Hand-over note, customer visit

The customer is a pet brand that sells only through its web shop. Its buyers leave dogs and cats alone all day and want to see them, talk to them and play. They want a wheeled home robot, steered from a phone, with a 1080p camera that also sees at night, two-way sound, a laser pointer and a treat thrower.

Volume is 10,000 a year. It will sell at US$199, so factory cost should stay near US$60.

- **Size:** at most 300 mm wide and 320 mm long. It must pass under a 420 mm chair seat with the camera at any angle. At most 2.5 kg.
- **Driving:** at least 0.35 m/s on hard floor and rug, over 6 mm door strips. It must notice furniture ahead and must not topple itself when starting or stopping.
- **View:** from 12° below level to 20° above.
- **Treats:** 60 g of the brand's dry treats, up to 12 mm across, thrown one at a time to anywhere from 0.6 to 1.6 m. Pets must not get at the store.
- **Power:** ten days' standby and a full charge overnight (8 h), from the 9 V, 2 A adapter with a 5.5 × 2.1 mm plug that they already ship.
- **Safety:** the laser must be class 1 to IEC 60825-1.

Returns eat their margin. They come from parcels that were dropped, from paws on anything that moves, and from hair in wheels. Owners will also pick the robot up by whatever sticks out. It lives indoors and is wiped with a damp cloth.

We are a plastics moulder with a hand assembly line. The toolroom accepts at most two side slides in a plastic mould. The line has screwdrivers, small presses and glue, and no welding.

---

**What the floor and the pets ask**

I start with a mass budget of 2.0 kg. My tally by piece runs nearer 2.2 kg, so I size loads with that: 22 N. The hard cases are a 6 mm strip, an owner who lifts the robot by its camera, a paw on the head, and the robot's own braking.

For driving I compare four driven wheels with two driven wheels and a caster. Four wheels stand better, but they need two more gear motors at 88 g each and scrub on rugs in every turn. At US$60 I take two wheels and a caster. The robot then turns on the spot, so the head needs no pan axis: the body pans, and one more motor and bearing drop out.

The body is 190 mm wide and the tyres 62 mm. Outside the body they would make about 320 mm, over the limit. I sink them into wells, and the width over the tyres is 270 mm.

**Not falling on its face**

Nothing supports the front, so the mass must sit behind the axle. The battery lies low at 71 mm behind it, and a steel bar of 84 × 19 × 9.5 mm, about 113 g, lies at 117.5 mm. I estimate the centre of mass at 35 mm behind the axle and 140 mm up. Braking lifts the tail at 9.81 × 35/140 = 2.45 m/s², and the controller ramps at 1.2. With the wheels blocked, the torque that lifts the tail is 2.2 kg × 9.81 × 0.035 m, about 0.75 N m. The drivers' current limits hold both wheels to 0.5 N m together if half is lost, but without losses to 1.06, which can tip it when it backs against something. So the lower body must get two skids under the front of its belly, 55 mm ahead of the axle and 8 mm off the floor. With the nose down on them the centre of mass is still 68 mm behind them, so tipping takes 21.6 N × 0.068 m = 1.47 N m; thick rugs may catch them, which is to be tested.

That 0.5 N m must still climb the strip. A 112 mm tyre on a 6 mm edge has a lever of √(56² − 50²) = 25 mm. The drive presses the tail down and leaves about 14.6 N on the pair, so it needs 0.37 N m. The caster is harder: a 30 mm wheel needs 12/9 of its 5.4 N load as push, which is 7.1 N, or 0.40 N m at the tyres. A 24 mm caster wheel would need 0.52 N m and stall, so 30 mm it is.

Each 6 V, 75:1 motor turns 80 rpm free. Held to 0.74 A it gives 6/8.4 × 0.74 = 0.53 N m before losses; I count on half, and set 0.25 as the limit.

I don't hang the wheel on the motor's shaft. The tyre's middle is 46 mm from the motor's face, and a hard set-down at ten times the 8.4 N wheel load would put about 615 MPa into the 4 mm shaft. Instead a tube on the wheel housing carries an 8 × 16 × 5 ball bearing out into the wheel, 5.5 mm from the tyre's middle. A headed steel axle runs in it and slips over the motor's D shaft mainly to take torque. A dish behind the rim leaves about 1.1 mm round the tube, to keep hair out. Tyres, rims and axles are the same left and right.

**A head that gives way**

The head tilts from 15° down to 25° up about a pivot 250 mm above the floor. An N20 motor turns a brass worm on a zinc sector, 58:1. Its lead angle is 4.8°, so friction above about 0.08 holds the head without a brake or current. A hobby servo would be simpler, but a paw would strip its gears.

So the sector is also a friction clutch. The M4 pivot bolt and four disc springs press it on the neck with 300 N, and the nut is set until it slips at 0.7 N m. After a slip, a run to each limit switch centres it again. The motor must be able to beat the clutch: 0.7/58, with a quarter of the power getting through the worm, is 0.048 N m. At 0.74 A the motor gives 6/32.5 × 0.74 = 0.137 N m before gearbox losses, or 0.068 if half is lost.

Lifting by the camera puts 22 N at 124 mm on the pivot, 2.7 N m. The clutch slips and the head rests on its stops, the ends of the neck's slot. They lie about 11 mm below the pivot and take (2.7 − 0.7)/0.011, about 180 N; whether the housing's 2 mm edge holds that must still be worked out. The neck sees about 4.4 MPa at its socket. I choose glass-filled nylon for the steady clamp load and the dry clutch face more than for strength.

**Throwing a treat**

A drop chute is cheapest but doesn't throw. Two flywheels throw, but they need more motors, and treats of mixed size slip differently. I use a spring striker, and one motor for everything. It turns a snail cam that draws the striker back about 19.6 mm and drops it. A 17-tooth pinion on the cam turns a 68-tooth rotor with four pockets, so each throw brings one pocket to the chute. The cost target makes this choice too.

The spring, 0.26 N/mm, goes from 1.8 to 7 N and stores about 0.086 J. I estimate 4.1 m/s at the outlet. The barrel is fixed in the head, so tilt sets the range: roughly 0.5 m at full down and 1.8 m at full up. Near full draw the cam needs about 7 N × 4.1 mm/rad = 0.03 N m plus friction, against 0.15 rated.

The rotor and striker are acetal, the hopper and barrel polypropylene. A slit silicone curtain sweeps spare treats off the pockets. The lid latches, and only a pressed button frees it; a sprung pusher then lifts it for a finger.

**Making it**

At 10,000 a year the shells and frames are moulded ABS, 2 to 2.4 mm outside and mostly 2 mm inside. No plastic mould has more than two slides: the dome uses one for the camera boss and a pin for the hinge. Strap and heat spreader are stamped, pins headed, the ballast sawn from bar. Motors, battery, bearings, camera, video module, laser, speaker and switches are bought. Your line lists no soldering, so boards must come populated and bought parts with their leads on.

One 3.6 mm harness runs up between the neck's two legs, past the pivot, with a loop so that it can be plugged in with the top lifted. Each kind of lead on a board has its own plug.

Caster and speaker go into the lower body first, then the chassis with motors and wheel housings, then battery, ballast and boards. The head is built up on the neck, then fixed to a tower inside the upper body. Four screws from below close the robot, and the wheels go on last, with one M4 screw each. For a new battery, the four screws come out, then the two of the strap.

**Check**

- Width 270 mm of 300: met. Length 278 mm of 320 with the head fully down: met. Height about 365 mm with the head fully up, and at most 386 of 420 with the larger hopper: met.
- Mass 2.0 to 2.2 kg estimated: to be weighed.
- Speed 7.33 rad/s × 56 mm = 0.41 m/s at the rated 70 rpm. The drivers pulse the motors at 70% at most, which at 7.4 V is 5.2 V and 69 rpm free, so the speed under load and on a low battery is to be tested. A 6 V pack gives only 56 rpm, 0.33 m/s, a miss, so the 70% must rise as the battery falls. Door strip, 0.40 of 0.50 N m: to be tested.
- Starts and stops, half the limit: to be tested. A pet can still push it over forwards, at arctan 35/(140 − 56), about 23°. The skids will raise that to about 34°: 9° until they touch, then arctan 68/144.
- Furniture: infrared emitters and a receiver behind the front window; to be tested.
- View, 15° down and 25° up, against 12° and 20°: met. The camera is a 1080p module with eight infrared emitters round the lens; night view and two-way sound are to be tested.
- Throw: to be tested. Treat size: pockets 12 mm deep and about 17 mm wide take a 12 mm treat; met. Two treats under about 10 mm can share a pocket, so for them one at a time is missed. They need a rotor with smaller pockets, which costs a second mould insert. It won't take 12 mm treats, and owners can't swap it under the screwed-on hopper, so the web shop must sell a version for each size.
- 60 g of treats: the hopper holds roughly 100 cm³, so light kibble may fall short; to be tested. At kibble's usual 0.4 g/cm³ it holds 40 g, a miss; it must grow to 180 cm³, enough down to 0.33 g/cm³. Over a mouth of about 38 cm² that raises the dome by some 21 mm.
- Standby: 38 Wh over ten days allows 0.16 W, so the 1.2 W video module must sleep, yet wake for the phone, as it has the only Wi-Fi antenna. Its maker must state that draw; to be tested.
- Charge: 5.2 Ah at 1.1 A is 4.7 h plus the tail; to be tested in the closed body, where the charger warms up. The adapter's plug and rating fit, but 9 V leaves only 0.6 V over a full pack of 8.4 V, so the end of the charge is to be tested too.
- Laser: bought as class 1, which doesn't yet show it for the robot. The beam must be measured to IEC 60825-1, also with a failed driver, against 0.39 mW at 650 nm.
- Paws: the clutch gives way; parcel drops are to be tested. Latched store: the button's spring yields at 2 to 3 N, which a paw can press, so the latch must get a second catch; to be tested with pets.
- Damp cloth: the gaps round lid and button aren't sealed; to be tested.
- Cost: not costed; the parts must be priced against your US$60 before release. One treat motor, no pan axis, wheels without encoders and shared wheel parts serve it.

Some weak spots stay open. Without encoders the robot drifts. The caster has no seal against hair, which brings returns, so a shield must close each hollow side of its wheel, as the fork leaves only 0.3 mm beside the hub; to be tested with hair, as is the 1.1 mm gap at the driven wheels. Worm and cam depend on their grease. The hopper can be wiped but not washed; the chute lies out of reach under it, so a way to clean it has to be found.

None of these six changes is in the model below yet. All hold up its release: the skids because a toppling robot can hurt a child or a pet, the rest because your brief needs them.

design.py (build123d, millimetres) builds the pieces and their assembly, and ends with product, the parts list, where each made piece names the folder of its shop programs. Its other words: bodies: what moves as one, the first standing still; joins: how the copies of a body hold; joints: a tree, each at 0 in the pose drawn; stops: copies that meet at the end of a range; couples: gears, screws, belts and cables; followers: pushed along until they touch; rolls: how it runs on the floor; springs: their two ends; cables: drawn only; order: each copy with the way it comes from, and how far; show: about six seconds of the product at work; along: threaded on before the wire is fixed; limbs: a latch, tab or flap that bends as part of its piece; yearly: how many are made in a year; spec: the ratings, loads, sizes and flows of such a product; drives: what moves each axis; tools: tool points with their payload. Part 1 of 4:

FILE: design.py
"""Wheeled pet robot with camera, laser pointer and treat thrower. It faces -y; the wheel axle lies along x."""
import math
from bisect import bisect
from collections import namedtuple
from functools import cache
from itertools import accumulate

from build123d import *


CUT = Mode.SUBTRACT
SIDES = (1, -1)

# ---- Mouldings and their screws
WALL = 2.4  # outer shells
PLATE = 2.0  # inner mouldings
DRAFT = 0.7  # degrees, on ribs and bosses
SHUT_OFF = 3  # degrees, on the edges of openings where the halves of a mould shut on each other
COVE, ROOT = 1.0, 0.6  # radii in the corners between walls, and at the roots of ribs and bosses
GAP = 0.2  # between mouldings
PILOT, CLEAR, BOSS = 2.05, 2.9, 5.6  # for 2.6 thread-forming screws
SMALL_PILOT, SMALL_CLEAR, SMALL_BOSS = 1.75, 2.4, 4.4  # for 2.2 screws
STIFF_PILOT, SMALL_STIFF_PILOT = 2.2, 1.85  # wider in glass-filled nylon and in PC, which would crack
WELL_D, TOWER_D = 5.8, 9.0  # a screw's deep well and the tower round it
BOARD = 1.6  # circuit boards

# ---- Skins. An egg stands on its widest section at z, with its middle at y, and is high (negative: deep).
# blunt, full: how flat its end and how upright its sides are; square: how full its plan is; lean: how far its end lies back.
Egg = namedtuple("Egg", "half front rear y z high blunt full square lean taper flat")
SEAM_Z, FLOOR_Z = 84, 25
CHEST = Egg(95, 104, 108, 41, SEAM_Z, 142, 2, 3.15, 2.55, 8, 0.02, 0.03)
BELLY = CHEST._replace(high=-59.6, blunt=3.7, full=2.08, lean=0, taper=0.015, flat=0.35)
TAIL = Egg(43, 30, 100, 88, 33, 37, 2, 2.6, 2.6, 0, 0.03, 0.05)  # hood over the caster
TAIL_BLEND = 1.6
SCOOP = Egg(27, 60, 108, -40, 229, -59, 2, 2.2, 2.2, 0, 0.03, 0.05)
HEAD = Egg(110, 106, 139, 25, 208, 132, 2, 2.95, 3, 0, 0.02, 0.03)
# The chest is widest at its seam all round, so that it leaves the mould
LIP_H, LIP_IN, LIP_OUT = 2.5, 2.3, 1.25  # lap at the seam
ARCH = [(0, 270), (45, 262), (80, 248), (110, 217), (122, 199)]  # the head's lower edge: x, z
ARCH_PEAK = [(-24, 267.4), (0, 271.5), (24, 267.4)]  # in front it rises to a point under the camera

# ---- Chest panel, window, wheel wells
PANEL_EYE, PANEL_LEAN, PANEL_R = (0, 45, 110), 24, 104  # its edges point at this spot
PANEL_ROWS = [(80, 0), (78, 10), (74, 19), (68, 26), (60, 32), (51, 37), (42, 39), (32, 40), (21, 40), (10, 39), (-2, 37), (-13, 33), (-23, 25), (-29, 14), (-32, 0)]  # degrees forward, half width
HUMP_Y, HUMP_Z, HUMP_R, HUMP_HALF, HUMP_FOOT = 46, 171, 60, 22, 30
PANEL_HEM = 218
WINDOW_HALF, WINDOW_TOP, WINDOW_HORN, WINDOW_BOTTOM = 32, 101, 104, 74
WHEEL_WELL_X, WHEEL_WELL_Y, WHEEL_WELL_R, WHEEL_WELL_CORNER = 71, 8, 59.5, 5

# ---- Wheels
AXLE_Z, TRACK = 56, 208
TYRE_R, TYRE_HALF, TYRE_WALL, TREAD, LUGS, CROWN_RIB, LUG_SLOT = 56, 31, 2, 2.2, 20, 1.6, (0.2, 1.6, 25.5)  # the slot's middle, width and inner end
CHEVRON = [(11, 0), (3.5, 9.5), (0, 9.5), (-3, 13), (-11.5, 13), (-5, 4.5), (2.5, 4.5), (6, 0)]  # half of a middle block: round, across
SHOULDER_LUG = [(11.5, 15), (8.5, 19.5), (6, 19.5), (5, 21.5), (3, 22), (3.5, 23.5), (5.5, 24), (4, 28), (4, 33), (-3.5, 33), (-4, 25.5), (4.5, 15)]
RING_R, RING_Z, RING_T, DISH_R, DISH_Z = 33, 28, 2, 25.5, 21
BARREL_R, BACK_R, INSERT_W = (27.4, 26.6), 41.5, 41.6  # the barrel at its outer and inner end; the inner bead's seat
SPOKES, SPOKE_W, DIMPLES, HUB_R, HUB_HOLE = 6, 8, 30, 9.5, 13
HEX, HEX_L, HUB_FLOOR = 12, 8, 3  # the standard 12 mm wheel hexagon with an M4 screw
AXLE_D, AXLE_NECK, AXLE_X = 8, 10.4, 61
BEARING_X, BEARING_D, BEARING_W, BEARING_BOSS = 96, 16, 5, 21  # 688 ball bearing, under the middle of the tyre
CLIP_D, CLIP_OUT, CLIP_T, CLIP_X = 6, 12, 0.7, BEARING_X - 0.85  # DIN 6799 clip behind the bearing
MOTOR_X, MOTOR_D, MOTOR_L, MOTOR_HOLES, SHAFT_D = 58, 25, 52, 17, 4  # 25 mm gear motor
SHAFT_FLAT = 0.5  # of the wheel and tilt motors' D shafts

# ---- Caster
CASTER_Y, CASTER_TRAIL, CASTER_R, CASTER_W, CASTER_PIN, CASTER_AXLE, CASTER_AXLE_L = 150, 11, 15, 12, 4, 3, 18
FORK_Z, FORK_HUB_Z, CASTER_BOSS_Z, CASTER_PIN_L = 32, 41, 41.8, 20

# ---- Inside the body
CHASSIS_Z = 41
CHASSIS_TOP = CHASSIS_Z + PLATE
CHASSIS_X = 60.5
CHASSIS_HALF = [(42, -23), (CHASSIS_X, -12), (CHASSIS_X, 82), (52, 102), (40, 109)]
CHASSIS_SCREWS = [(s * x, y) for x, y in ((31, 28), (47, 98)) for s in SIDES]
BEAM_Y, BEAM_Z, CHEEK_HALF, CHEEK_Z = 15.5, 56, 19.6, 71  # two beams from wheel to wheel, and the cheek at each end of them
SPIGOTS = [(-BEAM_Y, 56), (-BEAM_Y, 67), (BEAM_Y, 49), (BEAM_Y, 67)]  # y, z: they locate and carry a wheel housing
SPIGOT_X, SPIGOT_SEAT, SPIGOT_HEAD_X = 68.4, 3, 71.3
SPIGOT_PLAY = [(0.1, 0.1), (0.6, 0.6), (0.1, 0.7), (0.6, 0.6)]  # of each in its socket, across and along the line to the first
CLAMP_X, CLAMP_SPAN, CLAMP_W, CLAMP_Z = 31, 34, 10, 56.5
CLAMP_SCREWS = [(s * CLAMP_X, t * CLAMP_SPAN / 2) for s in SIDES for t in SIDES]
BATTERY, BATTERY_Y, PAD_T = (74, 68, 19), 71, 2  # four 18650 cells side by side
STRAP_Y, STRAP_X, STRAP_END, STRAP_W, STRAP_T, STRAP_FOOT_Z = 84, 45.5, 50, 10, 0.91, 54
LINER = (72, 16, 1)  # between the strap and the cells
SPEAKER_Y, SPEAKER_D, GASKET_BORE, GASKET_FREE, GASKET_T = 45, 36, 29, 2, 1.4
MAIN_AT, MAIN_SIZE, MAIN_HOLES = (0, 0, 74), (84, 58), [(s * 18, t * 18.5) for s in SIDES for t in SIDES]
PORT_AT, PORT_SIZE, PORT_HOLES = (0, 127, 66), (96, 28), [(s * 18, -7) for s in SIDES]  # its wings cool the charger
PORT_BEVEL = (25, 9)  # of its rear corners, which follow the belly
CHARGE_LIGHT_AT, EMITTERS_AT, LYING_Z = (-0.4, 139), [(s * 23, -3) for s in SIDES], 2  # the leads of the LEDs that lie on port and sensor board, and their axes' height
SOCKET_AT, SOCKET_SIZE, SOCKET_PINS, SOCKET_HOLE = (-9, 146.2), (9, 14.2, 11), [(0, -13.7), (0, -7.7), (-4.7, -10.7)], 2.8  # 5.5 x 2.1 barrel socket DC-005
SWITCH_AT, SWITCH_SIZE, SWITCH_PINS, SWITCH_HOLE = (10, 145), (12.7, 6.35, 6.6), [(x, -7.6) for x in (-4.7, 0, 4.7)], 1.85  # slide switch
BALLAST, BALLAST_Y, BALLAST_Z, BALLAST_X = (84, 19.05, 9.525), 117.5, 52, 31  # 3/4 x 3/8 inch bar, against tipping forward
SENSOR_AT, SENSOR_SIZE, SENSOR_HOLES, SENSOR_NOTCH = (0, -43, 79), (56, 22), [(s * 23, 6) for s in SIDES], (14, 13)
RECEIVER_AT, HOOD_ROOM, HOOD_WALL = (-13.5, -5.5), (7, 6, 10.5), 1.5  # the obstacle receiver on its board, and the room that it takes
LASER_Y, LASER_D, LASER_L, LASER_DIP = -48, 6, 12, 6  # it meets the floor 0.8 m ahead
TOWER_TOP, TOWER_X, TOWER_HALF, PORTAL_X, PORTAL_Z = 190, 55, 14.5, 41, 140
BODY_RISER, PANEL_RISER, SOCKET_H = (49, 197), (28, 206), 12  # x, z

# ---- Neck and tilt drive
NECK_Y, NECK_W, NECK_D, LEG_W, LEG_R = 48, 28, 19, 9.6, 4
TILT_Z, TILT_UP, TILT_DOWN = 250, 25, 15
NECK_WAIST, NECK_TOP, NECK_WEB_Z, DUCT_Y, DUCT = 224, 257, 240, 4.3, (5.4, 6.2)
NECK_WEBS = [(-6.8, -5.2), (7.7, 9.2)]  # from the neck's middle; the harness's plug passes between them
HARNESS_D, PLUG_WAY, TOWER_CLIP_Y = 3.6, (8.4, 12.3), NECK_Y - 5.5  # it snaps into a seat beside each hole
LEG_X = (NECK_W - LEG_W) / 2
BODY_SCREWS = [(s * 50, NECK_Y + t * 23) for s in SIDES for t in SIDES]
TILT_OVER = 1.2  # degrees from the end of the range to the hard stop
BOLT_D, BOLT_L, BUSH_X, BUSH_D, BUSH_L, CRADLE_X = 4, 50, 14, 8, 6, (16.5, 19.5)
# Clutch: the pivot's bolt presses the sector on the left leg with 300 N. It slips at 0.7 N m, which the motor can overcome
CLUTCH_X, CLUTCH_R, SPACER, DISC, DISCS, DISC_FITTED = 4.6, (4.8, 7), (4.2, 7, 10), (4.2, 10, 0.5), 4, 0.56  # bore, outside, length; a disc is 0.75 high when free
WASHER, NUT = (4.3, 9, 0.8), (7, 3.2, 5)  # M4; the nut's flats, hexagon and height
HORN_X, HORN_R, HORN_D = -11, 18, 5  # a pin on the sector that works the limit switches
WORM_M, SECTOR_TEETH, SECTOR_SHOWN, SECTOR_W = 0.8, 58, 13, 5  # straight teeth, which leave the die
WORM_D, WORM_L, WORM_COLLARS, WORM_JOURNAL, WORM_BORE, WORM_DRILL = 9.6, 12, (7.2, 1.5, 4.4), (6, 3.9), (3.02, 9.2), 2.85  # diameter, then lengths
THRUST_WASHER, WORM_PLAY, SET_SCREW_D, SET_SCREW_L = (6.2, 9.5, 0.5), 0.3, 2, 2.5
WORM_Z = TILT_Z + (WORM_M * SECTOR_TEETH + WORM_D) / 2
N20, N20_SHAFT, N20_Y, N20_FLOAT = (12, 10, 24), 3, 63.5, (0.25, 0.5)  # gear motor; it floats on its shaft, across and along, and gives only torque
CAP_Z, CAP_SCREWS = 284.5, [(s * 11, y) for s in SIDES for y in (46, 80)]

# ---- Head shells
HEAD_WALL = 2.2
BAND, BAND_STEP = 8, 2  # raised border of the underside
BOAT_ROWS = [(36, 63, 26, 238), (50, 87.5, 33, 247), (51.5, 89, 33, 276)]  # half width, half length, y, z
OUTLET_W, OUTLET_Z = 24, (241.7, 262)
EYE_Y, EYE_Z, BEZEL_R, EYE_ROWS = -76, 300, 17.5, [(0, 19.3), (5, 21), (15, 22.8), (30, 24.6), (47, 26.2)]  # back from its face, radius
EYE_BLEND, LED_R, LED_ANGLES, LENS_D = 4, 12.8, (18, 54, 126, 162, 198, 234, 306, 342), 11
BEZEL_L, RING_BOARD_BACK, RING_BOARD_D, CAMERA_BACK, CAMERA_POST = 10, 5.4, (15, 31), 19, 11.6
BEZEL_KEY = (4, 1.8)  # wide, long: it keeps the camera level
LID_HALF, LID_LONG, LID_Y, LID_EYE_Z, LID_Z = 80, 60, 36, 150, 318
HINGE_Y, HINGE_Z, HINGE_R, HINGE_HALF, HINGE_PIN, HINGE_PIN_L, LID_OPEN = 104, 323.4, 3, 22, 2, 52, 100
TONGUE, TAIL_BACK, LID_STOP, LID_STOP_DROP = 8.5, 7.4, 11.4, 2.9  # from the hinge: the open lid's tail bears under the deck
BUTTON_X, BUTTON_Y, BUTTON_D = -30, -36.5, 14.4
CATCH_SLOT, KEEPER_TOP = (-20.8, -14.5), 312.5  # the slot's front and back, level with the top of the keeper's ramp
BUTTON_Z, BUTTON_SEAT_Z, BUTTON_TRAVEL = 306.2, 311, 3.2
CATCH_Y, CATCH_T, CATCH_W, CATCH_Z, CATCH_ROOT, CATCH_EYE, KEEPER_Y = -18.8, 0.9, 15, 307, 323.5, (8, 10), -17.7
PUSHER_AT, PUSHER_Z, PUSHER_D, PUSHER_L, PUSHER_FLANGE, PUSHER_TRAVEL = (-51, -8), 305, 9, 15.5, (11.5, 1.5), (-0.5, 6)  # lifts the lid for a finger
COVER_TOP, COVER_T, COVER_SCREWS = 298, 2.6, [(-46, -24), (-17, -42)]  # shuts button and pusher into the dome
STATUS_AT, RESET_AT, MIC_AT = (45, -39), (91, -22.5), (91, -29)  # pinholes of the status light, the reset button and the microphone
SPRUE_AT, SPRUE_D = (0, 126, 285), 3  # the stub of the underside's sprue stands free inside the head
STATUS_Z, MIC_Z, RESET = 305.5, 249, (6, 3.5, 2.6)
DOME_SCREWS = [(s * x, y, z) for x, y, z in ((42, -52, 284), (82, 108, 268), (40, 130, 285)) for s in SIDES]

# ---- Inside the head
FRAME_Z = WORM_Z
FRAME_TOP = FRAME_Z + PLATE
FRAME_OUTLINE = [(-74, -28), (-48, -45), (30, -45), (60, -30), (74, 10), (74, 92), (62, 103), (-62, 103), (-80, 85), (-80, 0)]
FRAME_SCREWS = [(-60, -22), (66, 24), (-56, 93), (68, 84)]
BOAT_SCREWS, BOAT_BOSS_Z = [(35, NECK_Y), (-35, NECK_Y), (-35, 19), (20, 74)], 252
HARNESS_CLIP = (-26, 92)
CABLE_HOLES = [(HARNESS_CLIP[0] - 9.5, HARNESS_CLIP[1], 14), (-30, 66, 9), (-26, 33, 6), (46, 43, 6)]  # x, y, diameter
GEAR_M, PINION_TEETH, ROTOR_TEETH, GEAR_W = 1, 17, 68, 6
ROTOR_Y, ROTOR_R, ROTOR_H, POCKET, POCKET_IN, SPINDLE_D = -1, 28, 12, 17, 9.5, 14  # a pocket is one 12 mm treat deep
ROTOR_Z = FRAME_TOP + 0.1
CAM_BEARING = -14  # degrees from the rotor to the cam
CAM_X = GEAR_M * (PINION_TEETH + ROTOR_TEETH) / 2 * math.cos(math.radians(CAM_BEARING))
CAM_Y = ROTOR_Y + GEAR_M * (PINION_TEETH + ROTOR_TEETH) / 2 * math.sin(math.radians(CAM_BEARING))
CAM_Z, CAM_T, CAM_R, CAM_STEP, JOURNAL_D = 272.3, 4.4, (8, 29.2), 80, 19.4
CAM_HUB_GAP = 1.8  # under the treat motor's face: the gate's vestige on the hub clears the motor's boss
FLAT_MOTOR_Z, FLAT_MOTOR, FLAT_HOLES, FLAT_SHAFT = 290, (22.4, 18.6), [(s * 8.75, 20.5) for s in SIDES], (5.4, 3.7, 8.5)
BARREL_Z, BORE_D, BARREL_WALL, BARREL_FRONT, CHUTE_Y = 253, 18.6, 1.7, -46, (-28, -10)
BARREL_SCREWS = [(s * 15.5, y) for s in SIDES for y in (-34, 27)]
STRIKER_Y, STRIKER_L, STRIKER_D, STROKE, FLAG_T, FLAG_H, FINGER_X, FINGER_W = -30, 32, 18, 19.8, 4, 7, 35.75, 3
GUSSET_L, OVERRUN, OVERTRAVEL = 6, 2.9, 1  # the flag's gusset; room ahead of it while the pad gives, and behind the cocked striker
FLAG_Y, COCKED_Y = STRIKER_Y + STRIKER_L - FLAG_T, STRIKER_Y + STRIKER_L + STROKE
BREECH_Y = COCKED_Y + OVERTRAVEL
GUIDE_X, GUIDE_D, GUIDE_L, GUIDE_SEAT, SLEEVE = 27, 3, 65, 3.5, (12, 10)  # the striker's rod, and its sleeve before and behind the flag
PAD = (8, 2.9, 8)  # outside, bore, length
GUIDE_FRONT = FLAG_Y - SLEEVE[0] - PAD[2]
GUIDE_REAR = GUIDE_FRONT + GUIDE_L - 2 * GUIDE_SEAT
STRIKER_SPRING = dict(wire=0.7, outer=9.5, active_coils=12, free_length=41, fitted_length=GUIDE_REAR - FLAG_Y - FLAG_T)  # 0.26 N/mm: a throw of 0.5 to 1.8 m
BUTTON_SPRING = dict(wire=0.6, outer=10, active_coils=5, free_length=20, fitted_length=BUTTON_SEAT_Z - COVER_TOP)  # 2 N
HOPPER_Z, HOPPER_FRONT, HOPPER_BACK, HOPPER_BEVEL, HOPPER_SCREWS = 300.5, -5, 65, 0.3, [(-39, -12), (19, -37)]
ROOF_Z = ROTOR_Z + ROTOR_H + 12.7  # over the chute: a treat that rides on the rotor passes under it
PUSHER_SPRING = dict(wire=0.5, outer=6, active_coils=10, free_length=29, fitted_length=PUSHER_Z + PUSHER_L - PLATE - COVER_TOP)  # 3 N
WIPER_T, WIPER_TAB, WIPER_SLITS = 2, (44, 5), (5, 9, 1.2)  # its tab's width and height; the slits' count, pitch and width
HEAD_BOARD_AT, HEAD_BOARD_SIZE, HEAD_BOARD_HOLES = (-59, 46, 285), (38, 78), [(s * 15, t * 35) for s in SIDES for t in SIDES]
VIDEO_AT, VIDEO_SIZE, VIDEO_HOLES, VIDEO_CHIP = (43, 81, 285), 38, [(s * 17, t * 17) for s in SIDES for t in SIDES], 1.4
SPREADER, SPREADER_T, SPREADER_HOLE = (28, 22, 9), 0.91, (7.5, 3)
ANTENNA_AT, ANTENNA = (0, 98.5), (36, 7, 0.4)
MICRO, MICRO_HOLES, PLUNGER_X, PLUNGER_OUT, PLUNGER_PRESS = (12.8, 6.5, 5.8), 6.5, 2.6, 3.3, 1.3  # long-stroke micro switch: it trips at 0.8

# ---- The boards' keyed sockets, from each board's middle
PLUG_H, RING_LEADS_R, LED_LEAD, LED_HOLE = 7, 12.3, 1.27, 0.9
MAIN_PLUGS = dict(supply=(-8, 12), left=(32, 20), right=(-32, 20), speaker=(0, 23), sensor=(0, -21), head=(7, 12))
PORT_PLUGS = dict(battery=(7, -9.5), main=(-6, -9.5))
SENSOR_PLUGS = dict(main=(-11, 6), laser=(12, 6))
HEAD_PLUGS = dict(main=(0, 33), video=(14, 23), tilt=(14, 12), treat=(14, 3.5), down=(14, -5), cocked=(14, -13), up=(14, -21), infrared=(0, -33))
VIDEO_PLUGS = dict(status=-8, reset=0, microphone=8)


# ---------------------------------------------------------------- Shapes that the pieces share

def sin(degrees):
    return math.sin(math.radians(degrees))


def cos(degrees):
    return math.cos(math.radians(degrees))


def tan(degrees):
    return math.tan(math.radians(degrees))


def polar(r, degrees):
    return r * cos(degrees), r * sin(degrees)


def box(x0, x1, y0, y1, z0, z1):
    return Solid.make_box(abs(x1 - x0), abs(y1 - y0), abs(z1 - z0), Plane((min(x0, x1), min(y0, y1), min(z0, z1))))


def rod(a, b, d, d_end=None):
    """A cylinder or cone from a to b."""
    way = Vector(b) - Vector(a)
    plane = Plane(a, z_dir=way)
    return Solid.make_cylinder(d / 2, way.length, plane) if d_end is None else Solid.make_cone(d / 2, d_end / 2, way.length, plane)


def hole(x, y, z0, z1, d):
    return rod((x, y, z0), (x, y, z1), d)


def peg(x, y, root, tip, d, draft=DRAFT):
    """A drafted boss or core pin, d across at its tip."""
    return rod((x, y, root), (x, y, tip), d + 2 * abs(tip - root) * tan(draft), d)


def pilot(x, y, mouth, floor, d=PILOT):
    """The drafted hole of a thread-forming screw, with its lead-in."""
    way = math.copysign(1, floor - mouth)
    return rod((x, y, mouth), (x, y, floor), d, d - 2 * abs(floor - mouth) * tan(0.6)).fuse(rod((x, y, mouth - way * 0.1), (x, y, mouth + way * 0.4), d + 0.8, d - 0.2))


def drilled(mouth, floor, d, lead=0.0):
    """A blind hole along z with the drill's point, and a chamfer at its mouth."""
    way = math.copysign(1, floor - mouth)
    bore = hole(0, 0, mouth, floor, d).fuse(rod((0, 0, floor), (0, 0, floor + way * 0.3 * d), d, 0))
    return bore.fuse(rod((0, 0, mouth), (0, 0, mouth + way * 2 * lead), d + 2 * lead, d - 2 * lead)) if lead else bore


def screw_well(x, y, mouth, top):
    """A deep well for a screw's head, and the hole through the tower's top."""
    way = math.copysign(1, top - mouth)
    return peg(x, y, mouth, top - way * PLATE, WELL_D).fuse(hole(x, y, mouth, top + way * 0.5, CLEAR))


def oblong(x0, x1, y0, y1, z, r=0):
    wire = Wire.make_polygon([(x0, y0, z), (x1, y0, z), (x1, y1, z), (x0, y1, z)])
    return Face(wire).fillet_2d(r, wire.vertices()).outer_wire() if r else wire


def block(x0, x1, y0, y1, root, tip, r=0, draft=DRAFT):
    """A drafted rib or pocket with these sizes at its tip."""
    (x0, x1), (y0, y1), g = sorted((x0, x1)), sorted((y0, y1)), abs(tip - root) * tan(draft)
    return Solid.make_loft([oblong(x0 - g, x1 + g, y0 - g, y1 + g, root, r and r + g), oblong(x0, x1, y0, y1, tip, r)], True)


def fin(x0, x1, corners, root=None, tip=None):
    """A flat rib across x with this outline in y and z; with root and tip, it is drafted."""
    rib = Solid.extrude(Face(Wire.make_polygon([(min(x0, x1) - bool(root), y, z) for y, z in corners])), (abs(x1 - x0) + 2 * bool(root), 0, 0))
    return rib & block(x0, x1, -200, 200, root, tip) if root else rib


def level(edges, z):
    """Those of these edges that lie flat at the height z."""
    return [e for e in edges if all(abs((e @ t).Z - z) < 0.001 for t in (0, 0.3, 0.6, 1))]


def upright(edges):
    return [e for e in edges if abs((e % 0.5).Z) > 0.99]


def oval(half, front, rear, square, count=24):
    """Points round a full oval."""
    turns = [52.5 + 360 * k / count for k in range(count)]
    reach = [(abs(cos(a)) ** square + abs(sin(a)) ** square) ** (-1 / square) for a in turns]
    return [(half * f * cos(a), (rear if sin(a) > 0 else front) * f * sin(a)) for a, f in zip(turns, reach)]


def loop(points):
    return Wire([Edge.make_spline(points, periodic=True, parameters=list(range(len(points) + 1)))])


def egg_section(e, t, inset=0.0):
    """The egg's outline at the share t of its height."""
    r = (1 - t ** e.full) ** (1 / e.blunt) * (1 - e.taper * t)
    z = e.z + (e.high - inset * math.copysign(1, e.high)) * t
    points = oval(r * (e.half - inset), r * (e.front - inset), r * (e.rear - inset), 2 + (e.square - 2) * r)
    return loop([(x, e.y + e.lean * t * t + y, z) for x, y in points])


def egg_end(e):
    return (1 - e.flat ** e.blunt) ** (1 / e.full)


@cache
def egg(e, inset=0.0, rows=13):
    """The egg lofted through evenly spaced sections; with inset, the room inside a wall."""
    shares = [egg_end(e) * sin(0.45 * k) for k in range(201)]
    side = [(e.half * (1 - t ** e.full) ** (1 / e.blunt), e.high * t) for t in shares]
    run = [0, *accumulate(map(math.dist, side, side[1:]))]
    return Solid.make_loft([egg_section(e, shares[bisect(run, run[-1] * k / (rows - 1)) - 1], inset) for k in range(rows)])


FLOOR_TOP = SEAM_Z + (BELLY.high + WALL) * egg_end(BELLY)


def seam_plug(inset, high):
    return Solid.extrude(Face(egg_section(CHEST, 0, inset)), (0, 0, high))


@cache
def under_arch(up=0.0):
    """All that lies under the head's arched lower edge, or under a face that far inside it."""
    line = Edge.make_spline([(s * x, -120, z) for s, rows in ((-1, ARCH[:0:-1]), (1, ARCH)) for x, z in rows])
    top = Edge.make_spline([line @ (k / 12) + (line % (k / 12)).cross(Vector(0, 1, 0)) * up for k in range(13)])
    a, b = top @ 0, top @ 1
    rest = Wire.make_polygon([b, (b.X, b.Y, 150), (a.X, a.Y, 150), a], close=False)
    return Solid.extrude(Face(Wire([top.trim(0, 0.5), top.trim(0.5, 1), *rest.edges()])), (0, 320, 0))


def arch_peak(up=0.0):
    return Solid.extrude(Face(Wire.make_polygon([(x, -110, z + up) for x, z in ARCH_PEAK])), (0, 50, 0))


def funnel(eye, points, near, far, lift):
    """A cone that opens from eye through the points; lift moves it."""
    eye = Vector(eye)
    return Solid.make_loft([Wire([Edge.make_spline([eye + lift + (Vector(p) - eye) * k for p in points], periodic=True)]) for k in (near, far)], True)


@cache
def panel_cone(lift=0.0):
    axis = Vector(0, -sin(PANEL_LEAN), cos(PANEL_LEAN))
    rows = PANEL_ROWS[::-1] + [(a, -w) for a, w in PANEL_ROWS[1:-1]]
    rays = [Vector(w, -PANEL_R * sin(a), PANEL_R * cos(a)) for a, w in rows[7:] + rows[:7]]
    return funnel(PANEL_EYE, [Vector(PANEL_EYE) + ray * (PANEL_R / ray.dot(axis)) for ray in rays], 0.3, 1.3, axis * lift)


@cache
def lid_cone(lift=0.0):
    points = [(x, LID_Y + y, LID_Z) for x, y in oval(LID_HALF, LID_LONG, LID_LONG, 3.2)]
    return funnel((0, LID_Y, LID_EYE_Z), points, 0.8, 1.25, Vector(0, 0, lift))


def window_plug(grow=0.0):
    """The front window's outline, drawn through the shell; it is widest at the seam."""
    side, horn, top, bottom = WINDOW_HALF + grow, WINDOW_HORN + grow, WINDOW_TOP + grow, WINDOW_BOTTOM - grow
    edges = []
    for s in SIDES:
        for bow in ([(side, SEAM_Z), (side - 0.3, 96), (side - 0.3, horn), (24, horn)], [(24, horn), (19, horn), (12, top), (0, top)],
                    [(side, SEAM_Z), (side - 0.3, bottom + 1), (24, bottom), (0, bottom)]):
            edges.append(Edge.make_bezier(*[(s * x, -80, z) for x, z in bow]))
    return Solid.extrude(Face(Wire(edges)), (0, 27, 0))


@cache
def wheel_well(side, grow=0.0):
    """The recess that a tyre runs in; it opens outward and leans a little, for draft."""
    r = WHEEL_WELL_R + grow
    with BuildPart() as well:
        with BuildSketch(Plane.YZ.offset(WHEEL_WELL_X - grow + 45)):
            with BuildLine():
                bend = CenterArc((WHEEL_WELL_Y, 0), r + 1, 2, 88)
                Polyline(bend @ 1, (-90, r + 1), (-90, -60), bend @ 0 - (bend % 0) * 62, bend @ 0)
            make_face()
        extrude(amount=-45, taper=2)
        fillet([e for e in well.faces().sort_by(Axis.X)[0].edges() if e.center().Y > -80 and e.center().Z > -50], WHEEL_WELL_CORNER + grow)
    placed = well.solid().rotate(Axis((WHEEL_WELL_X, 0, 0), (0, 1, 0)), DRAFT).translate((0, 0, AXLE_Z))
    return placed if side > 0 else placed.mirror(Plane.YZ)


def hump(inset=0.0):
    """The rounded crest that rises from the scoop to the neck."""
    half, r = HUMP_HALF - inset * 1.1, HUMP_R - inset
    crest = Edge.make_bezier((-half, 0, -HUMP_FOOT), (0, 0, HUMP_FOOT - 2 * r), (half, 0, -HUMP_FOOT))
    sides = Wire.make_polygon([crest @ 1, (half + 6, 0, 0), (-half - 6, 0, 0), crest @ 0], close=False)
    return Solid.revolve(Face(Wire([crest, *sides.edges()])), 360, Axis.X).translate((0, HUMP_Y, HUMP_Z))


def ellipse(half, long, y, z):
    return Wire([Edge.make_ellipse(half, long, Plane((0, y, z)))])


@cache
def boat(inset=0.0):
    """The outlet housing's outside, or the room inside its wall."""
    return Solid.make_loft([ellipse(a - inset * k, b - inset * k, y, z + inset * up) for (a, b, y, z), k, up in zip(BOAT_ROWS, (0.3, 1, 1), (1, 0.7, 1))], True)


BOAT_FLOOR, BOAT_KNEE = BOAT_ROWS[0][3] + PLATE, BOAT_ROWS[1][3] + 0.7 * PLATE


def keyhole(y, r, z, bottom, spread=0.0):
    """A round-topped outline across y."""
    top = Edge.make_three_point_arc((r, y, z), (0, y, z + r), (-r, y, z))
    return Wire([top, *Wire.make_polygon([top @ 1, (-r - spread, y, bottom), (r + spread, y, bottom), top @ 0], close=False).edges()])


def outlet_plug():
    return Solid.make_loft([keyhole(y, OUTLET_W / 2 + g, OUTLET_Z[1] - OUTLET_W / 2, OUTLET_Z[0] - g) for y, g in ((-66, 0.4), (-36, 0))], True)


def eye_pocket():
    """The hollow of the camera boss, open downward."""
    return Solid.make_loft([keyhole(EYE_Y + back, r, EYE_Z, 278, 0.5) for back, r in ((12, 17.8), (20, 21.2), (42, 23.6))], True)


def eye_bore():
    seat = rod((0, EYE_Y - 1, EYE_Z), (0, EYE_Y + BEZEL_L, EYE_Z), 2 * BEZEL_R + 0.14, 2 * BEZEL_R - 0.13)
    keyway = rod((0, EYE_Y, EYE_Z), (0, EYE_Y + 12.5, EYE_Z), 2 * BEZEL_R - 0.15) & box(-BEZEL_KEY[0] / 2 - 0.05, BEZEL_KEY[0] / 2 + 0.05, EYE_Y, 0, EYE_Z, 340)
    return seat.fuse(rod((0, EYE_Y, EYE_Z), (0, EYE_Y + 12.5, EYE_Z), 2 * BEZEL_R - 2), keyway)


def dee(r, front, back, z, bevel=0.0):
    """The hopper's plan: square in front, with bevelled corners if asked, and round behind."""
    bow = Edge.make_three_point_arc((r, back, z), (0, back + r, z), (-r, back, z))
    left = [(-r, front + bevel, z), (bevel - r, front, z)] if bevel else [(-r, front, z)]
    return Wire([bow, *Wire.make_polygon([bow @ 1, *left, *((-x, y, z) for x, y, z in left[::-1]), bow @ 0], close=False).edges()])


def hopper_funnel(grow, low, high):
    """The room inside the funnel; with grow, what lies that far round it. Its outer corners are bevelled, so that the mould's parting leans."""
    rise, r = HEAD.z + HEAD.high - HOPPER_Z, ROTOR_R + 0.3 + grow
    bevel = lambda z: HOPPER_BEVEL + (z - HOPPER_Z) * (tan(SHUT_OFF) - tan(DRAFT)) if grow == PLATE else 0
    at = lambda z: dee(r + (z - HOPPER_Z) * tan(1.5), HOPPER_FRONT + (PLATE - grow) + (z - HOPPER_Z) * tan(DRAFT) * (grow - 1), ROTOR_Y + (HOPPER_BACK - ROTOR_Y) * (z - HOPPER_Z - 2 + grow) / rise, z, bevel(z))
    return Solid.make_loft([at(low), at(high)], True)


def tooth_edges(module, teeth, middle, backlash):
    """One involute tooth, from root to root, about the direction middle."""
    pitch, base = module * teeth / 2, module * teeth / 2 * cos(20)
    involute = lambda r: math.sqrt(max((r / base) ** 2 - 1, 0)) - math.acos(min(base / r, 1))
    half = lambda r: math.degrees((math.pi * module / 2 - backlash) / (2 * pitch) + involute(pitch) - involute(r))
    root, tip = pitch - 1.25 * module, pitch + module
    radii = (max(root, base), pitch, tip)
    up, down = ([polar(r, middle + s * half(r)) for r in radii] for s in (-1, 1))
    edges = [Edge.make_three_point_arc(*up), Edge.make_line(up[-1], down[-1]), Edge.make_three_point_arc(*down[::-1])]
    if base > root:
        edges = [Edge.make_line(polar(root, middle - half(base)), up[0]), *edges, Edge.make_line(down[0], polar(root, middle + half(base)))]
    return edges


def toothed(module, teeth, first, backlash, count=None, rest=()):
    """The face of a gear, or of a sector of count teeth that is closed through the points in rest."""
    row = [tooth_edges(module, teeth, first + 360 * k / teeth, backlash) for k in range(count or teeth)]
    roots = [Edge.make_line(a[-1] @ 1, b[0] @ 0) for a, b in zip(row, row[1:])]
    back = Wire.make_polygon([row[-1][-1] @ 1, *rest, row[0][0] @ 0], close=False)
    return Face(Wire([*(e for tooth in row for e in tooth), *roots, *back.edges()]))


def neck_legs(root, tip, grow=0.0, draft=0.55):
    """The neck's two legs, from its waist to a tip."""
    g = grow - abs(tip - NECK_WAIST) * tan(0.55)
    return [block(s * (LEG_X - LEG_W / 2 - g), s * (NECK_W / 2 + g), NECK_Y - NECK_D / 2 - g, NECK_Y + NECK_D / 2 + g, root, tip, LEG_R + g, draft) for s in SIDES]


def horn_tip(tilt):
    """y and z of the horn's leading side in the head, when the head is tilted up by so much."""
    return NECK_Y - HORN_R * sin(tilt) - math.copysign(HORN_D / 2, tilt), TILT_Z + HORN_R * cos(tilt)


def switch_at(x, y, z, way):
    """The place of a micro switch whose plunger is pressed in by a face that comes to x, y, z."""
    return Location((x - PLUNGER_X, y - way * (PLUNGER_OUT - PLUNGER_PRESS), z), (90 - 90 * way, 0, 0))


SWITCHES = [switch_at(HORN_X, *horn_tip(TILT_UP), 1), switch_at(HORN_X, *horn_tip(-TILT_DOWN), -1), switch_at(FINGER_X, COCKED_Y - 0.5, FRAME_Z - MICRO[2] / 2, -1)]
SWITCH_HOLES = [(s * MICRO_HOLES / 2, 1.6 - MICRO[1]) for s in SIDES]
TREAT_MOTOR_AT = Location((CAM_X, CAM_Y, FLAT_MOTOR_Z), (0, 0, CAM_BEARING))
LASER_AT = Location((0, LASER_Y, SEAM_Z), (90 + LASER_DIP, 0, 0))


def pin_section(d, length, head, high):
    """The half section of a chamfered pin whose head bears on z = 0."""
    return [(0, -high), (head / 2 - high / 4, -high), (head / 2, -high * 0.75), (head / 2, 0), (d / 2, 0), (d / 2, length - 0.4), (d / 2 - 0.3, length), (0, length)]


def spots(at, holes):
    """Where the holes of a board or motor lie in the robot."""
    at = at if isinstance(at, Location) else Location(at)
    return [tuple((at * Location(h)).position)[:2] for h in holes]


# ---------------------------------------------------------------- Body

def make_lower_body():
    port_z = PORT_AT[2] + BOARD
    posts = [(x, y, CHASSIS_Z, 6.8) for x, y in CHASSIS_SCREWS] + [(x, y, PORT_AT[2], 22) for x, y in spots(PORT_AT, PORT_HOLES)] + [(x, y, SENSOR_AT[2], 22) for x, y in spots(SENSOR_AT, SENSOR_HOLES)]
    posts += [(s * BALLAST_X, BALLAST_Y, BALLAST_Z, 10) for s in SIDES]
    with BuildPart() as hood:  # inside the tail, less the caster's boss and its ribs
        add(egg(TAIL, WALL))
        add(egg(BELLY, 0.1), mode=CUT)
        fillet([e for e in hood.edges(Select.NEW) if e.center().Z > TAIL.z + 1], WALL / 2)
        add([peg(0, CASTER_Y, 75, CASTER_BOSS_Z, 8.4)] + [Pos(0, CASTER_Y) * Rot(Z=45 + 90 * k) * block(-0.7, 0.7, 0, 45, 75, 49.5) for k in range(4)], mode=CUT)
    with BuildPart() as room:  # inside, less its bosses and ribs
        add(egg(BELLY, WALL))
        add([peg(x, y, FLOOR_Z, z, BOSS - 0.4, 0.55) for x, y, z, _ in posts] + [peg(x, y, FLOOR_Z, CHASSIS_Z, TOWER_D) for x, y in BODY_SCREWS], mode=CUT)
        fillet(room.edges(Select.NEW), ROOT)
        add(peg(0, SPEAKER_Y, FLOOR_Z, FLOOR_TOP + 5, SPEAKER_D + 3.6).cut(peg(0, SPEAKER_Y, FLOOR_TOP + 6, FLOOR_Z - 1, SPEAKER_D + 0.3)), mode=CUT)
        fillet(room.edges(Select.NEW), ROOT)
        add([block(-5, 5, LASER_Y + s * 3.5 - 0.8, LASER_Y + s * 3.5 + 0.8, 35, SEAM_Z - 0.6) for s in SIDES] + [block(-0.7, 0.7, LASER_Y - 14, LASER_Y + 3, 35, WINDOW_BOTTOM - 1)], mode=CUT)
    with BuildPart() as air:  # round the tail, whose root is blended into the belly
        add(egg(TAIL, -6))
        add(egg(TAIL, 0.1), mode=CUT)
        add(egg(BELLY, 0.1), mode=CUT)
        fillet([e for e in air.edges(Select.NEW) if e.center().Z > TAIL.z + 1 and egg(TAIL).is_inside(e.center())], TAIL_BLEND)
    with BuildPart() as part:
        add(egg(TAIL, -3))
        add(air.part, mode=CUT)
        add(egg(TAIL))
        add(hood.part, mode=CUT)
        add(egg(BELLY))
        add(room.part, mode=CUT)
        add(seam_plug(LIP_OUT, LIP_H).cut(seam_plug(LIP_IN, LIP_H), box(-36, 36, -80, -40, 70, 90)))
        add([wheel_well(s) for s in SIDES] + [window_plug()], mode=CUT)
        add([pilot(x, y, z, z - deep) for x, y, z, deep in posts] + [screw_well(x, y, FLOOR_Z - 1, CHASSIS_Z) for x, y in BODY_SCREWS], mode=CUT)
        add([hole(0, CASTER_Y, CASTER_BOSS_Z, CASTER_BOSS_Z + 10.5, CASTER_PIN - 0.04), pilot(0, CASTER_Y, CASTER_BOSS_Z, CASTER_BOSS_Z + 18, CASTER_PIN - 0.1), LASER_AT * hole(0, 0, -LASER_L / 2, LASER_L / 2, LASER_D + 0.08)], mode=CUT)
        grille = [(0, 0)] + [polar(r, 360 * k / n) for r, n in ((6, 6), (12, 12)) for k in range(n)]  # speaker holes
        add([hole(x, SPEAKER_Y + y, FLOOR_Z - 1, FLOOR_TOP + 1, 2.4) for x, y in grille], mode=CUT)
        for (x, _), (wide, _, high) in ((SOCKET_AT, SOCKET_SIZE), (SWITCH_AT, SWITCH_SIZE)):  # ports
            add(box(x - wide / 2 - 0.3, x + wide / 2 + 0.3, 138, 155, port_z - 0.3, port_z + high + 0.3), mode=CUT)
        add(rod((*CHARGE_LIGHT_AT, port_z + LYING_Z), (CHARGE_LIGHT_AT[0], 155, port_z + LYING_Z), 3.4, 3.8), mode=CUT)
    return part.part


def along_axle(x0, x1, *d, y=0, z=AXLE_Z):
    return rod((x0, y, z), (x1, y, z), *d)


def spigot(root, tip, y, z, d):
    """A drafted boss or core pin along x, d across at its tip."""
    return along_axle(root, tip, d + 2 * abs(tip - root) * tan(DRAFT), d, y=y, z=z)


def spigot_socket(y, z, across, along):
    """A drafted socket with its lead-in, and with this play across and along the line to the first spigot."""
    floor = Plane((SPIGOT_X, y, z), (0, y - SPIGOTS[0][0] or 1, z - SPIGOTS[0][1]), (-1, 0, 0))
    with BuildPart(mode=Mode.PRIVATE) as socket:
        for start, deep, flare in ((0, SPIGOT_SEAT, DRAFT), (SPIGOT_SEAT - 0.4, 0.5, 45)):
            with BuildSketch(floor.offset(start)):
                SlotOverall(BOSS + along, BOSS + across) if along > across else Circle((BOSS + across) / 2)
            extrude(amount=deep, taper=-flare)
    return socket.solid()


@cache
def wheel_housing():
    """The left wheel's well. A tube carries the bearing out into the wheel. Of the four sockets for the chassis's spigots,
    a round one and a slotted one on either side of the axle locate it; the upper two only seat it."""
    face, back, seat = BEARING_X + BEARING_W, SPIGOT_X - SPIGOT_SEAT, BEARING_D + 0.1  # the bearing is bonded, as a moulded seat holds no press fit
    with BuildPart() as part:
        add(wheel_well(1, WALL))
        for y, z in SPIGOTS:  # ribs from the tube to each socket
            add(Plane((0, 0, AXLE_Z), (0, y, z - AXLE_Z), (1, 0, 0)) * block(0, math.hypot(y, z - AXLE_Z), -0.8, 0.8, WHEEL_WELL_X, back + 0.2))
        add([spigot(WHEEL_WELL_X - 1, back, 0, AXLE_Z, BEARING_BOSS), *(spigot(WHEEL_WELL_X - 1, back, y, z, TOWER_D) for y, z in SPIGOTS)])
        add(egg(BELLY, WALL + GAP).fuse(egg(CHEST, WALL + GAP)), mode=Mode.INTERSECT)
        add(wheel_well(1), mode=CUT)
        add([spigot(WHEEL_WELL_X - 1, face, 0, AXLE_Z, BEARING_BOSS), *(spigot(WHEEL_WELL_X - 1, SPIGOT_HEAD_X, y, z, BOSS) for y, z in SPIGOTS)])
        add([along_axle(BEARING_X, face, seat), along_axle(face - 2.2, face, seat, seat + 0.3), along_axle(back, BEARING_X, CLIP_OUT + 1.5), spigot(back - 1, BEARING_X - PLATE, 0, AXLE_Z, BEARING_D + 0.4)], mode=CUT)
        for (y, z), play in zip(SPIGOTS, SPIGOT_PLAY):
            add([spigot_socket(y, z, *play), along_axle(back, SPIGOT_HEAD_X, CLEAR, y=y, z=z)], mode=CUT)
    return part.part


def make_left_wheel_housing():
    return fused(wheel_housing())


def make_right_wheel_housing():
    return fused(wheel_housing().mirror(Plane.YZ))


def make_upper_body():
    x, z = BODY_RISER
    with BuildPart() as part:
        add(egg(CHEST))
        add(egg(CHEST, WALL).cut(*(peg(s * x, NECK_Y, 220, z, BOSS) for s in SIDES)), mode=CUT)
        add(seam_plug(LIP_OUT - 0.15, LIP_H + 0.3), mode=CUT)
        add([panel_cone(), window_plug(), *(wheel_well(s) for s in SIDES)], mode=CUT)
        add([pilot(s * x, NECK_Y, z, z + 11) for s in SIDES], mode=CUT)
    return part.part


def panel_body(inset, cove=0.0):
    """The chest with its scoop and hump; cove rounds the scoop's rim."""
    scooped = egg(CHEST, inset).cut(egg(SCOOP, -inset)).solid()
    if cove:
        scooped = scooped.fillet(cove, new_edges(egg(CHEST, inset), egg(SCOOP, -inset), combined=scooped))
    return scooped.fuse(hump(inset))


def neck_opening():
    return [block(s * (LEG_X - LEG_W / 2 - 0.3), s * (NECK_W / 2 + 0.3), NECK_Y - NECK_D / 2 - 0.3, NECK_Y + NECK_D / 2 + 0.3, 240, 208, LEG_R) for s in SIDES] + [block(-LEG_X, LEG_X, NECK_Y + NECK_WEBS[0][0] - 0.3, NECK_Y + NECK_WEBS[1][1] + 0.5, 240, 208)]


def make_chest_panel():
    x, z = PANEL_RISER
    with BuildPart() as part:
        add(panel_body(0) & panel_cone(0.5))
        add(panel_body(WALL, WALL / 2).cut(*(peg(s * x, NECK_Y, 230, z, BOSS) for s in SIDES)), mode=CUT)
        add(neck_opening() + [pilot(s * x, NECK_Y, z, z + 11) for s in SIDES], mode=CUT)
        add(block(-NECK_W / 2 - 3, NECK_W / 2 + 3, NECK_Y + 5.5, NECK_Y + NECK_D, z, PANEL_HEM), mode=CUT)  # the scoop's wall ends blunt behind the neck
    return part.part


def make_front_window():
    with BuildPart() as part:
        add([(egg(e) & window_plug(-0.15)).cut(egg(e, WALL + GAP)) for e in (CHEST, BELLY)])
        flange = window_plug(3).cut(window_plug(-2), box(-50, 50, -90, -30, 60, SEAM_Z + 4))  # glued inside the upper body
        add((flange & egg(CHEST, WALL + 0.04)).cut(egg(CHEST, WALL + 1.7)))
    return part.part


def make_sensor_hood():
    """Black rubber from the window to the board: the receiver sees only what comes back from outside"""
    (x, y), (wide, long, high), floor = spots(SENSOR_AT, [RECEIVER_AT])[0], HOOD_ROOM, SENSOR_AT[2] + BOARD - 0.2
    back = y + long / 2 - 1
    with BuildPart() as part:
        add(box(x - wide / 2 - HOOD_WALL, x + wide / 2 + HOOD_WALL, -70, back + HOOD_WALL, floor, floor + high + HOOD_WALL))
        add([box(x - wide / 2, x + wide / 2, -70, back, floor + HOOD_WALL, floor + high), box(x - wide / 2, x + wide / 2, back - long, back, floor, floor + high)], mode=CUT)
        add(egg(BELLY, WALL + GAP + 0.03).fuse(egg(CHEST, WALL + GAP + 0.03)), mode=Mode.INTERSECT)
    return part.part


def beam_wall(y):
    return block(-MOTOR_X - 1, MOTOR_X + 1, y - 0.8, y + 0.8, CHASSIS_Z, CHEEK_Z, 0, 0.55)


def cheek_wall(side):
    return block(side * (MOTOR_X + 0.35), side * (MOTOR_X + PLATE - 0.18), -CHEEK_HALF, CHASSIS_HALF[2][1] - 1.4, CHASSIS_Z, CHEEK_Z)


def chassis_beam(y):
    """A wall across the chassis that rises to the cheeks; the front one's ends clear the belly."""
    half = [(CLAMP_X + 7, BEAM_Z), (MOTOR_X + 1, CHEEK_Z), (MOTOR_X + 1, CHASSIS_Z + (3 if y < 0 else 1)), (MOTOR_X - 4, CHASSIS_Z)]
    wall = Face(Wire.make_polygon([(x, y - PLATE, z) for x, z in half + [(-x, z) for x, z in half[::-1]]]))
    return Solid.extrude(wall, (0, 2 * PLATE, 0)) & beam_wall(y)


def chassis_cheek(side):
    """The motor's face plate, which runs on past the tower as a flange."""
    (_, front), (_, rear) = CHASSIS_HALF[1:3]
    corners = [(front, CHASSIS_Z), (-CHEEK_HALF, CHASSIS_Z + 6), (0.3 - CHEEK_HALF, CHEEK_Z), (CHEEK_HALF, CHEEK_Z), (NECK_Y, BEAM_Z), (rear, CHASSIS_TOP + 4), (rear, CHASSIS_Z)]
    seats = [along_axle(side * MOTOR_X, side * (MOTOR_X + 1), 6, y=s * MOTOR_HOLES / 2) for s in SIDES]  # square to the axle
    return (fin(side * (MOTOR_X - 1), side * (CHASSIS_X + 1), corners) & cheek_wall(side)).fuse(*seats)

def make_chassis():
    """Floor plate with the beams that carry the wheels, the motors' cradles and the battery's bay"""
    top, (long, wide, _), pilot_d = CHASSIS_TOP, BATTERY, 7.1  # the motor's face has a pilot of 7 and two M3 at 17 mm
    cradles = [block(s * (x - 0.8), s * (x + 0.8), -BEAM_Y, BEAM_Y, top - 1, AXLE_Z - 4) for s in SIDES for x in (CLAMP_X, 46)]
    bay = [block(-24, 24, BATTERY_Y + s * (wide / 2 + 0.4), BATTERY_Y + s * (wide / 2 + 1.8), top - 1, top + 8) for s in SIDES]
    bay += [block(s * (long / 2 + 0.2), s * (long / 2 + 1.6), BATTERY_Y - 26, BATTERY_Y + 6, top - 1, top + 13) for s in SIDES]
    bosses = [peg(x, y, top - 1, CLAMP_Z - 0.5, BOSS + 0.6) for x, y in CLAMP_SCREWS] + [peg(s * STRAP_X, STRAP_Y, top - 1, STRAP_FOOT_Z, BOSS) for s in SIDES] + [peg(x, y, top - 1, MAIN_AT[2], 7) for x, y in MAIN_HOLES]
    with BuildPart() as floor:  # the plate, with the rounded roots of all that stands on it
        add(box(-70, 70, -40, 120, CHASSIS_Z, top))
        add([beam_wall(s * BEAM_Y) for s in SIDES] + [cheek_wall(s) for s in SIDES] + cradles + bay + bosses)
        fillet(level(floor.edges(Select.NEW), top), ROOT)
        with BuildSketch(Plane.XY.offset(CHASSIS_Z)) as plan:
            Polygon(*CHASSIS_HALF, *[(-x, y) for x, y in CHASSIS_HALF[::-1]], align=None)
            fillet(plan.vertices(), 1)
            with Locations(*CHASSIS_SCREWS, *BODY_SCREWS):
                Circle(CLEAR / 2, mode=CUT)
            with Locations((0, 26)):
                Circle(5, mode=CUT)  # the speaker's lead comes up here
        extrude(amount=PLATE + COVE, mode=Mode.INTERSECT)
    with BuildPart() as part:
        add([chassis_cheek(s) for s in SIDES])
        add([spigot(s * (MOTOR_X + 1), s * SPIGOT_X, y, z, BOSS) for s in SIDES for y, z in SPIGOTS])
        fillet(part.edges(Select.NEW), ROOT)
        add([chassis_beam(s * BEAM_Y) for s in SIDES])
        fillet([e for e in upright(part.edges()) if MOTOR_X - 1 < abs(e.center().X) < MOTOR_X + 1 and abs(abs(e.center().Y) - BEAM_Y) < PLATE], COVE)
        add([floor.part, *cradles, *bay, *bosses])
        add([along_axle(s * 25, s * MOTOR_X, MOTOR_D) for s in SIDES], mode=CUT)
        for s in SIDES:
            add([Plane.YZ * pilot(y, z, s * SPIGOT_X, s * (MOTOR_X + PLATE)) for y, z in SPIGOTS], mode=CUT)
            add([along_axle(s * (MOTOR_X - 1), s * (MOTOR_X + 3), 3.2, y=t * MOTOR_HOLES / 2) for t in SIDES], mode=CUT)
            add([along_axle(s * (MOTOR_X - 1), s * (MOTOR_X + 3), pilot_d), block(s * (MOTOR_X - 1), s * (MOTOR_X + 3), -pilot_d / 2, pilot_d / 2, CHEEK_Z + 1, AXLE_Z)], mode=CUT)
        add([peg(x, y, CHASSIS_Z - 1, MAIN_AT[2] - 10, 4) for x, y in MAIN_HOLES], mode=CUT)
        add([pilot(x, y, MAIN_AT[2], MAIN_AT[2] - 11) for x, y in MAIN_HOLES] + [pilot(x, y, CLAMP_Z - 0.5, top) for x, y in CLAMP_SCREWS] + [pilot(s * STRAP_X, STRAP_Y, STRAP_FOOT_Z, top) for s in SIDES], mode=CUT)
    return part.part


def make_motor_clamp():
    """Saddle about the motor's axis, which lies along x"""
    foot = CLAMP_Z - AXLE_Z
    with BuildPart() as part:
        with BuildSketch(Plane.YZ):
            Circle(MOTOR_D / 2 + 1.8)
            with Locations((0, foot + PLATE / 2)):
                Rectangle(CLAMP_SPAN + 7, PLATE)
            Circle(MOTOR_D / 2, mode=CUT)
            split(bisect_by=Plane.XZ.offset(-foot), keep=Keep.BOTTOM)
        extrude(amount=CLAMP_W / 2, both=True)
        add([hole(0, s * CLAMP_SPAN / 2, 0, foot + PLATE, CLEAR) for s in SIDES], mode=CUT)
    return part.part


BATTERY_TOP = CHASSIS_TOP + PAD_T + BATTERY[2]
STRAP_HALF, STRAP_RISE = BATTERY[0] / 2 + 2, BATTERY_TOP + LINER[2] - STRAP_FOOT_Z


def make_battery_strap():
    """Its feet lie on z = 0"""
    t = STRAP_T
    half = [(STRAP_HALF + t / 2, STRAP_RISE + t / 2), (STRAP_HALF + t / 2, t / 2), (STRAP_END + 1, t / 2)]
    with BuildPart() as part:
        with BuildSketch(Plane.XZ):
            with BuildLine():
                FilletPolyline(*[(-x, z) for x, z in half[::-1]], *half, radius=1.5 * t)
                offset(amount=t / 2, kind=Kind.INTERSECTION)
            make_face()
            Rectangle(2 * STRAP_END, 40, mode=Mode.INTERSECT)
        extrude(amount=STRAP_W / 2, both=True)
        add([hole(s * STRAP_X, 0, -1, 2, CLEAR) for s in SIDES], mode=CUT)
    return part.part


def make_strap_liner():
    """Rubber sheet, stuck under the strap and wider than it"""
    with BuildPart() as part:
        with BuildSketch():
            RectangleRounded(*LINER[:2], 2)
        extrude(amount=LINER[2])
    return part.part


def make_battery_pad():
    """Foam, which the battery squeezes by a third"""
    with BuildPart() as part:
        with BuildSketch():
            RectangleRounded(BATTERY[0] - 8, BATTERY[1] - 10, 4)
        extrude(amount=PAD_T + 1)
    return part.part


BALLAST_HOLES = [(s * BALLAST_X, 0, 3) for s in SIDES] + [(x, y - BALLAST_Y, 7) for x, y in spots(PORT_AT, PORT_HOLES)]


def make_ballast():
    """Flat bar; the port board's posts pass through it"""
    long, wide, thick = BALLAST
    with BuildPart() as part:
        with BuildSketch():
            Rectangle(long, wide)
        extrude(amount=thick)
        with Locations((0, 0, thick)):
            for x, y, d in BALLAST_HOLES:
                with Locations((x, y)):
                    Hole(d / 2)
    return part.part


def make_speaker_gasket():
    """Foam ring"""
    with BuildPart() as part:
        with BuildSketch():
            Circle(SPEAKER_D / 2)
            Circle(GASKET_BORE / 2, mode=CUT)
        extrude(amount=GASKET_FREE)
    return part.part


def tower_shell(inset):
    return block(inset - TOWER_X, TOWER_X - inset, NECK_Y - TOWER_HALF + inset, NECK_Y + TOWER_HALF - inset, CHASSIS_TOP - inset, TOWER_TOP - inset, 5 - inset, 1)


def tower_portal():
    head = PORTAL_X - (PORTAL_Z - CHASSIS_TOP + 1) * tan(SHUT_OFF)
    with BuildPart() as way:
        with BuildSketch(Plane.XZ.offset(-NECK_Y)) as arch:
            Polygon((-PORTAL_X, CHASSIS_TOP - 1), (PORTAL_X, CHASSIS_TOP - 1), (head, PORTAL_Z), (-head, PORTAL_Z), align=None)
            fillet(arch.vertices().group_by(Axis.Y)[-1], 25)
        extrude(amount=50, both=True)
    return way.solid()


RISERS = [(s * x, NECK_Y, z) for x, z in (BODY_RISER, PANEL_RISER) for s in SIDES]
NECK_SCREWS = [(s * LEG_X, NECK_Y - DUCT_Y) for s in SIDES]


def make_neck_tower():
    """A hollow portal that stands astride the battery and carries neck, panel and upper body"""
    foot_top, slim = CHASSIS_TOP + 11, (NECK_WAIST - TOWER_TOP) * tan(0.55) - 0.1
    with BuildPart() as room:
        add(tower_shell(PLATE))
        fillet(level(room.edges(), TOWER_TOP - PLATE), COVE)
    with BuildPart() as part:
        add(tower_shell(0))
        fillet(level(part.edges(), TOWER_TOP), COVE + PLATE)
        add([peg(x, y, CHASSIS_TOP, foot_top, BOSS + 0.6) for x, y in BODY_SCREWS] + [block(s * 49, s * 51, NECK_Y - 21, NECK_Y + 21, CHASSIS_TOP, foot_top - 1) for s in SIDES])
        add([peg(x, y, TOWER_TOP - PLATE, z, TOWER_D) for x, y, z in RISERS])
        fillet(part.edges(Select.NEW), ROOT)
        add(block(-NECK_W / 2 - 1.6, NECK_W / 2 + 1.6, NECK_Y - NECK_D / 2 - 1.6, NECK_Y + NECK_D / 2 + 1.6, TOWER_TOP - 1, TOWER_TOP + SOCKET_H, LEG_R + 1.6))
        fillet(part.edges(Select.NEW), ROOT)
        add([room.part, tower_portal()], mode=CUT)
        add(block(slim - NECK_W / 2, NECK_W / 2 - slim, NECK_Y - NECK_D / 2 + slim, NECK_Y + NECK_D / 2 - slim, TOWER_TOP + SOCKET_H + 1, TOWER_TOP, LEG_R - slim, 0.55), mode=CUT)
        add([screw_well(x, y, TOWER_TOP - PLATE - 1, z) for x, y, z in RISERS] + [pilot(x, y, CHASSIS_TOP, foot_top + 1) for x, y in BODY_SCREWS], mode=CUT)
        with BuildSketch(Plane.XY.offset(TOWER_TOP)):
            with Locations(*NECK_SCREWS):
                Circle(CLEAR / 2)
            with Locations((0, TOWER_CLIP_Y)):
                Circle(HARNESS_D / 2)
                Rectangle(HARNESS_D - 0.6, HARNESS_D, align=(Align.CENTER, Align.MIN))
            with Locations((0, TOWER_CLIP_Y + HARNESS_D / 2 + 0.2)):
                RectangleRounded(*PLUG_WAY, 1, align=(Align.CENTER, Align.MIN))
        extrude(amount=-PLATE, mode=CUT)
    return part.part


def neck_duct(x, y, mouth, end):
    g = abs(mouth - end) * tan(0.55)
    return block(x - DUCT[0] / 2 + g - 0.1, x + DUCT[0] / 2 - g + 0.1, y - DUCT[1] / 2 + g - 0.1, y + DUCT[1] / 2 - g + 0.1, mouth, end, 1.6, 0.55)


def along_pivot(x0, x1, *d):
    return rod((x0, NECK_Y, TILT_Z), (x1, NECK_Y, TILT_Z), *d)


def make_neck():
    """Two hollow legs, tied by two webs, between which the harness runs up. The left leg has the clutch's two seats."""
    foot = TILT_Z - CLUTCH_R[1] - 0.5
    with BuildPart() as part:
        add(neck_legs(NECK_WAIST, TOWER_TOP) + neck_legs(NECK_WAIST, NECK_TOP))
        add([block(-LEG_X + 1, LEG_X - 1, NECK_Y + y0, NECK_Y + y1, NECK_WAIST, tip, 0, 0.55) for y0, y1 in NECK_WEBS for tip in (TOWER_TOP + 14, NECK_WEB_Z)])
        add([box(CLUTCH_X, CLUTCH_X + 1, NECK_Y - 5.5, NECK_Y + 5.5, foot, NECK_TOP), along_pivot(BUSH_X - 1, BUSH_X, BUSH_D + 3)])
        add([neck_duct(s * LEG_X, NECK_Y + DUCT_Y, mouth, NECK_WAIST) for s in SIDES for mouth in (TOWER_TOP, NECK_TOP)], mode=CUT)
        add([neck_duct(x, y, NECK_TOP, TOWER_TOP + 12) for x, y in NECK_SCREWS], mode=CUT)
        add([pilot(x, y, TOWER_TOP, TOWER_TOP + 13, STIFF_PILOT) for x, y in NECK_SCREWS] + [along_pivot(0, 20, BOLT_D + 0.1), along_pivot(-20, 0, SPACER[1] + 0.1)], mode=CUT)
    return part.part
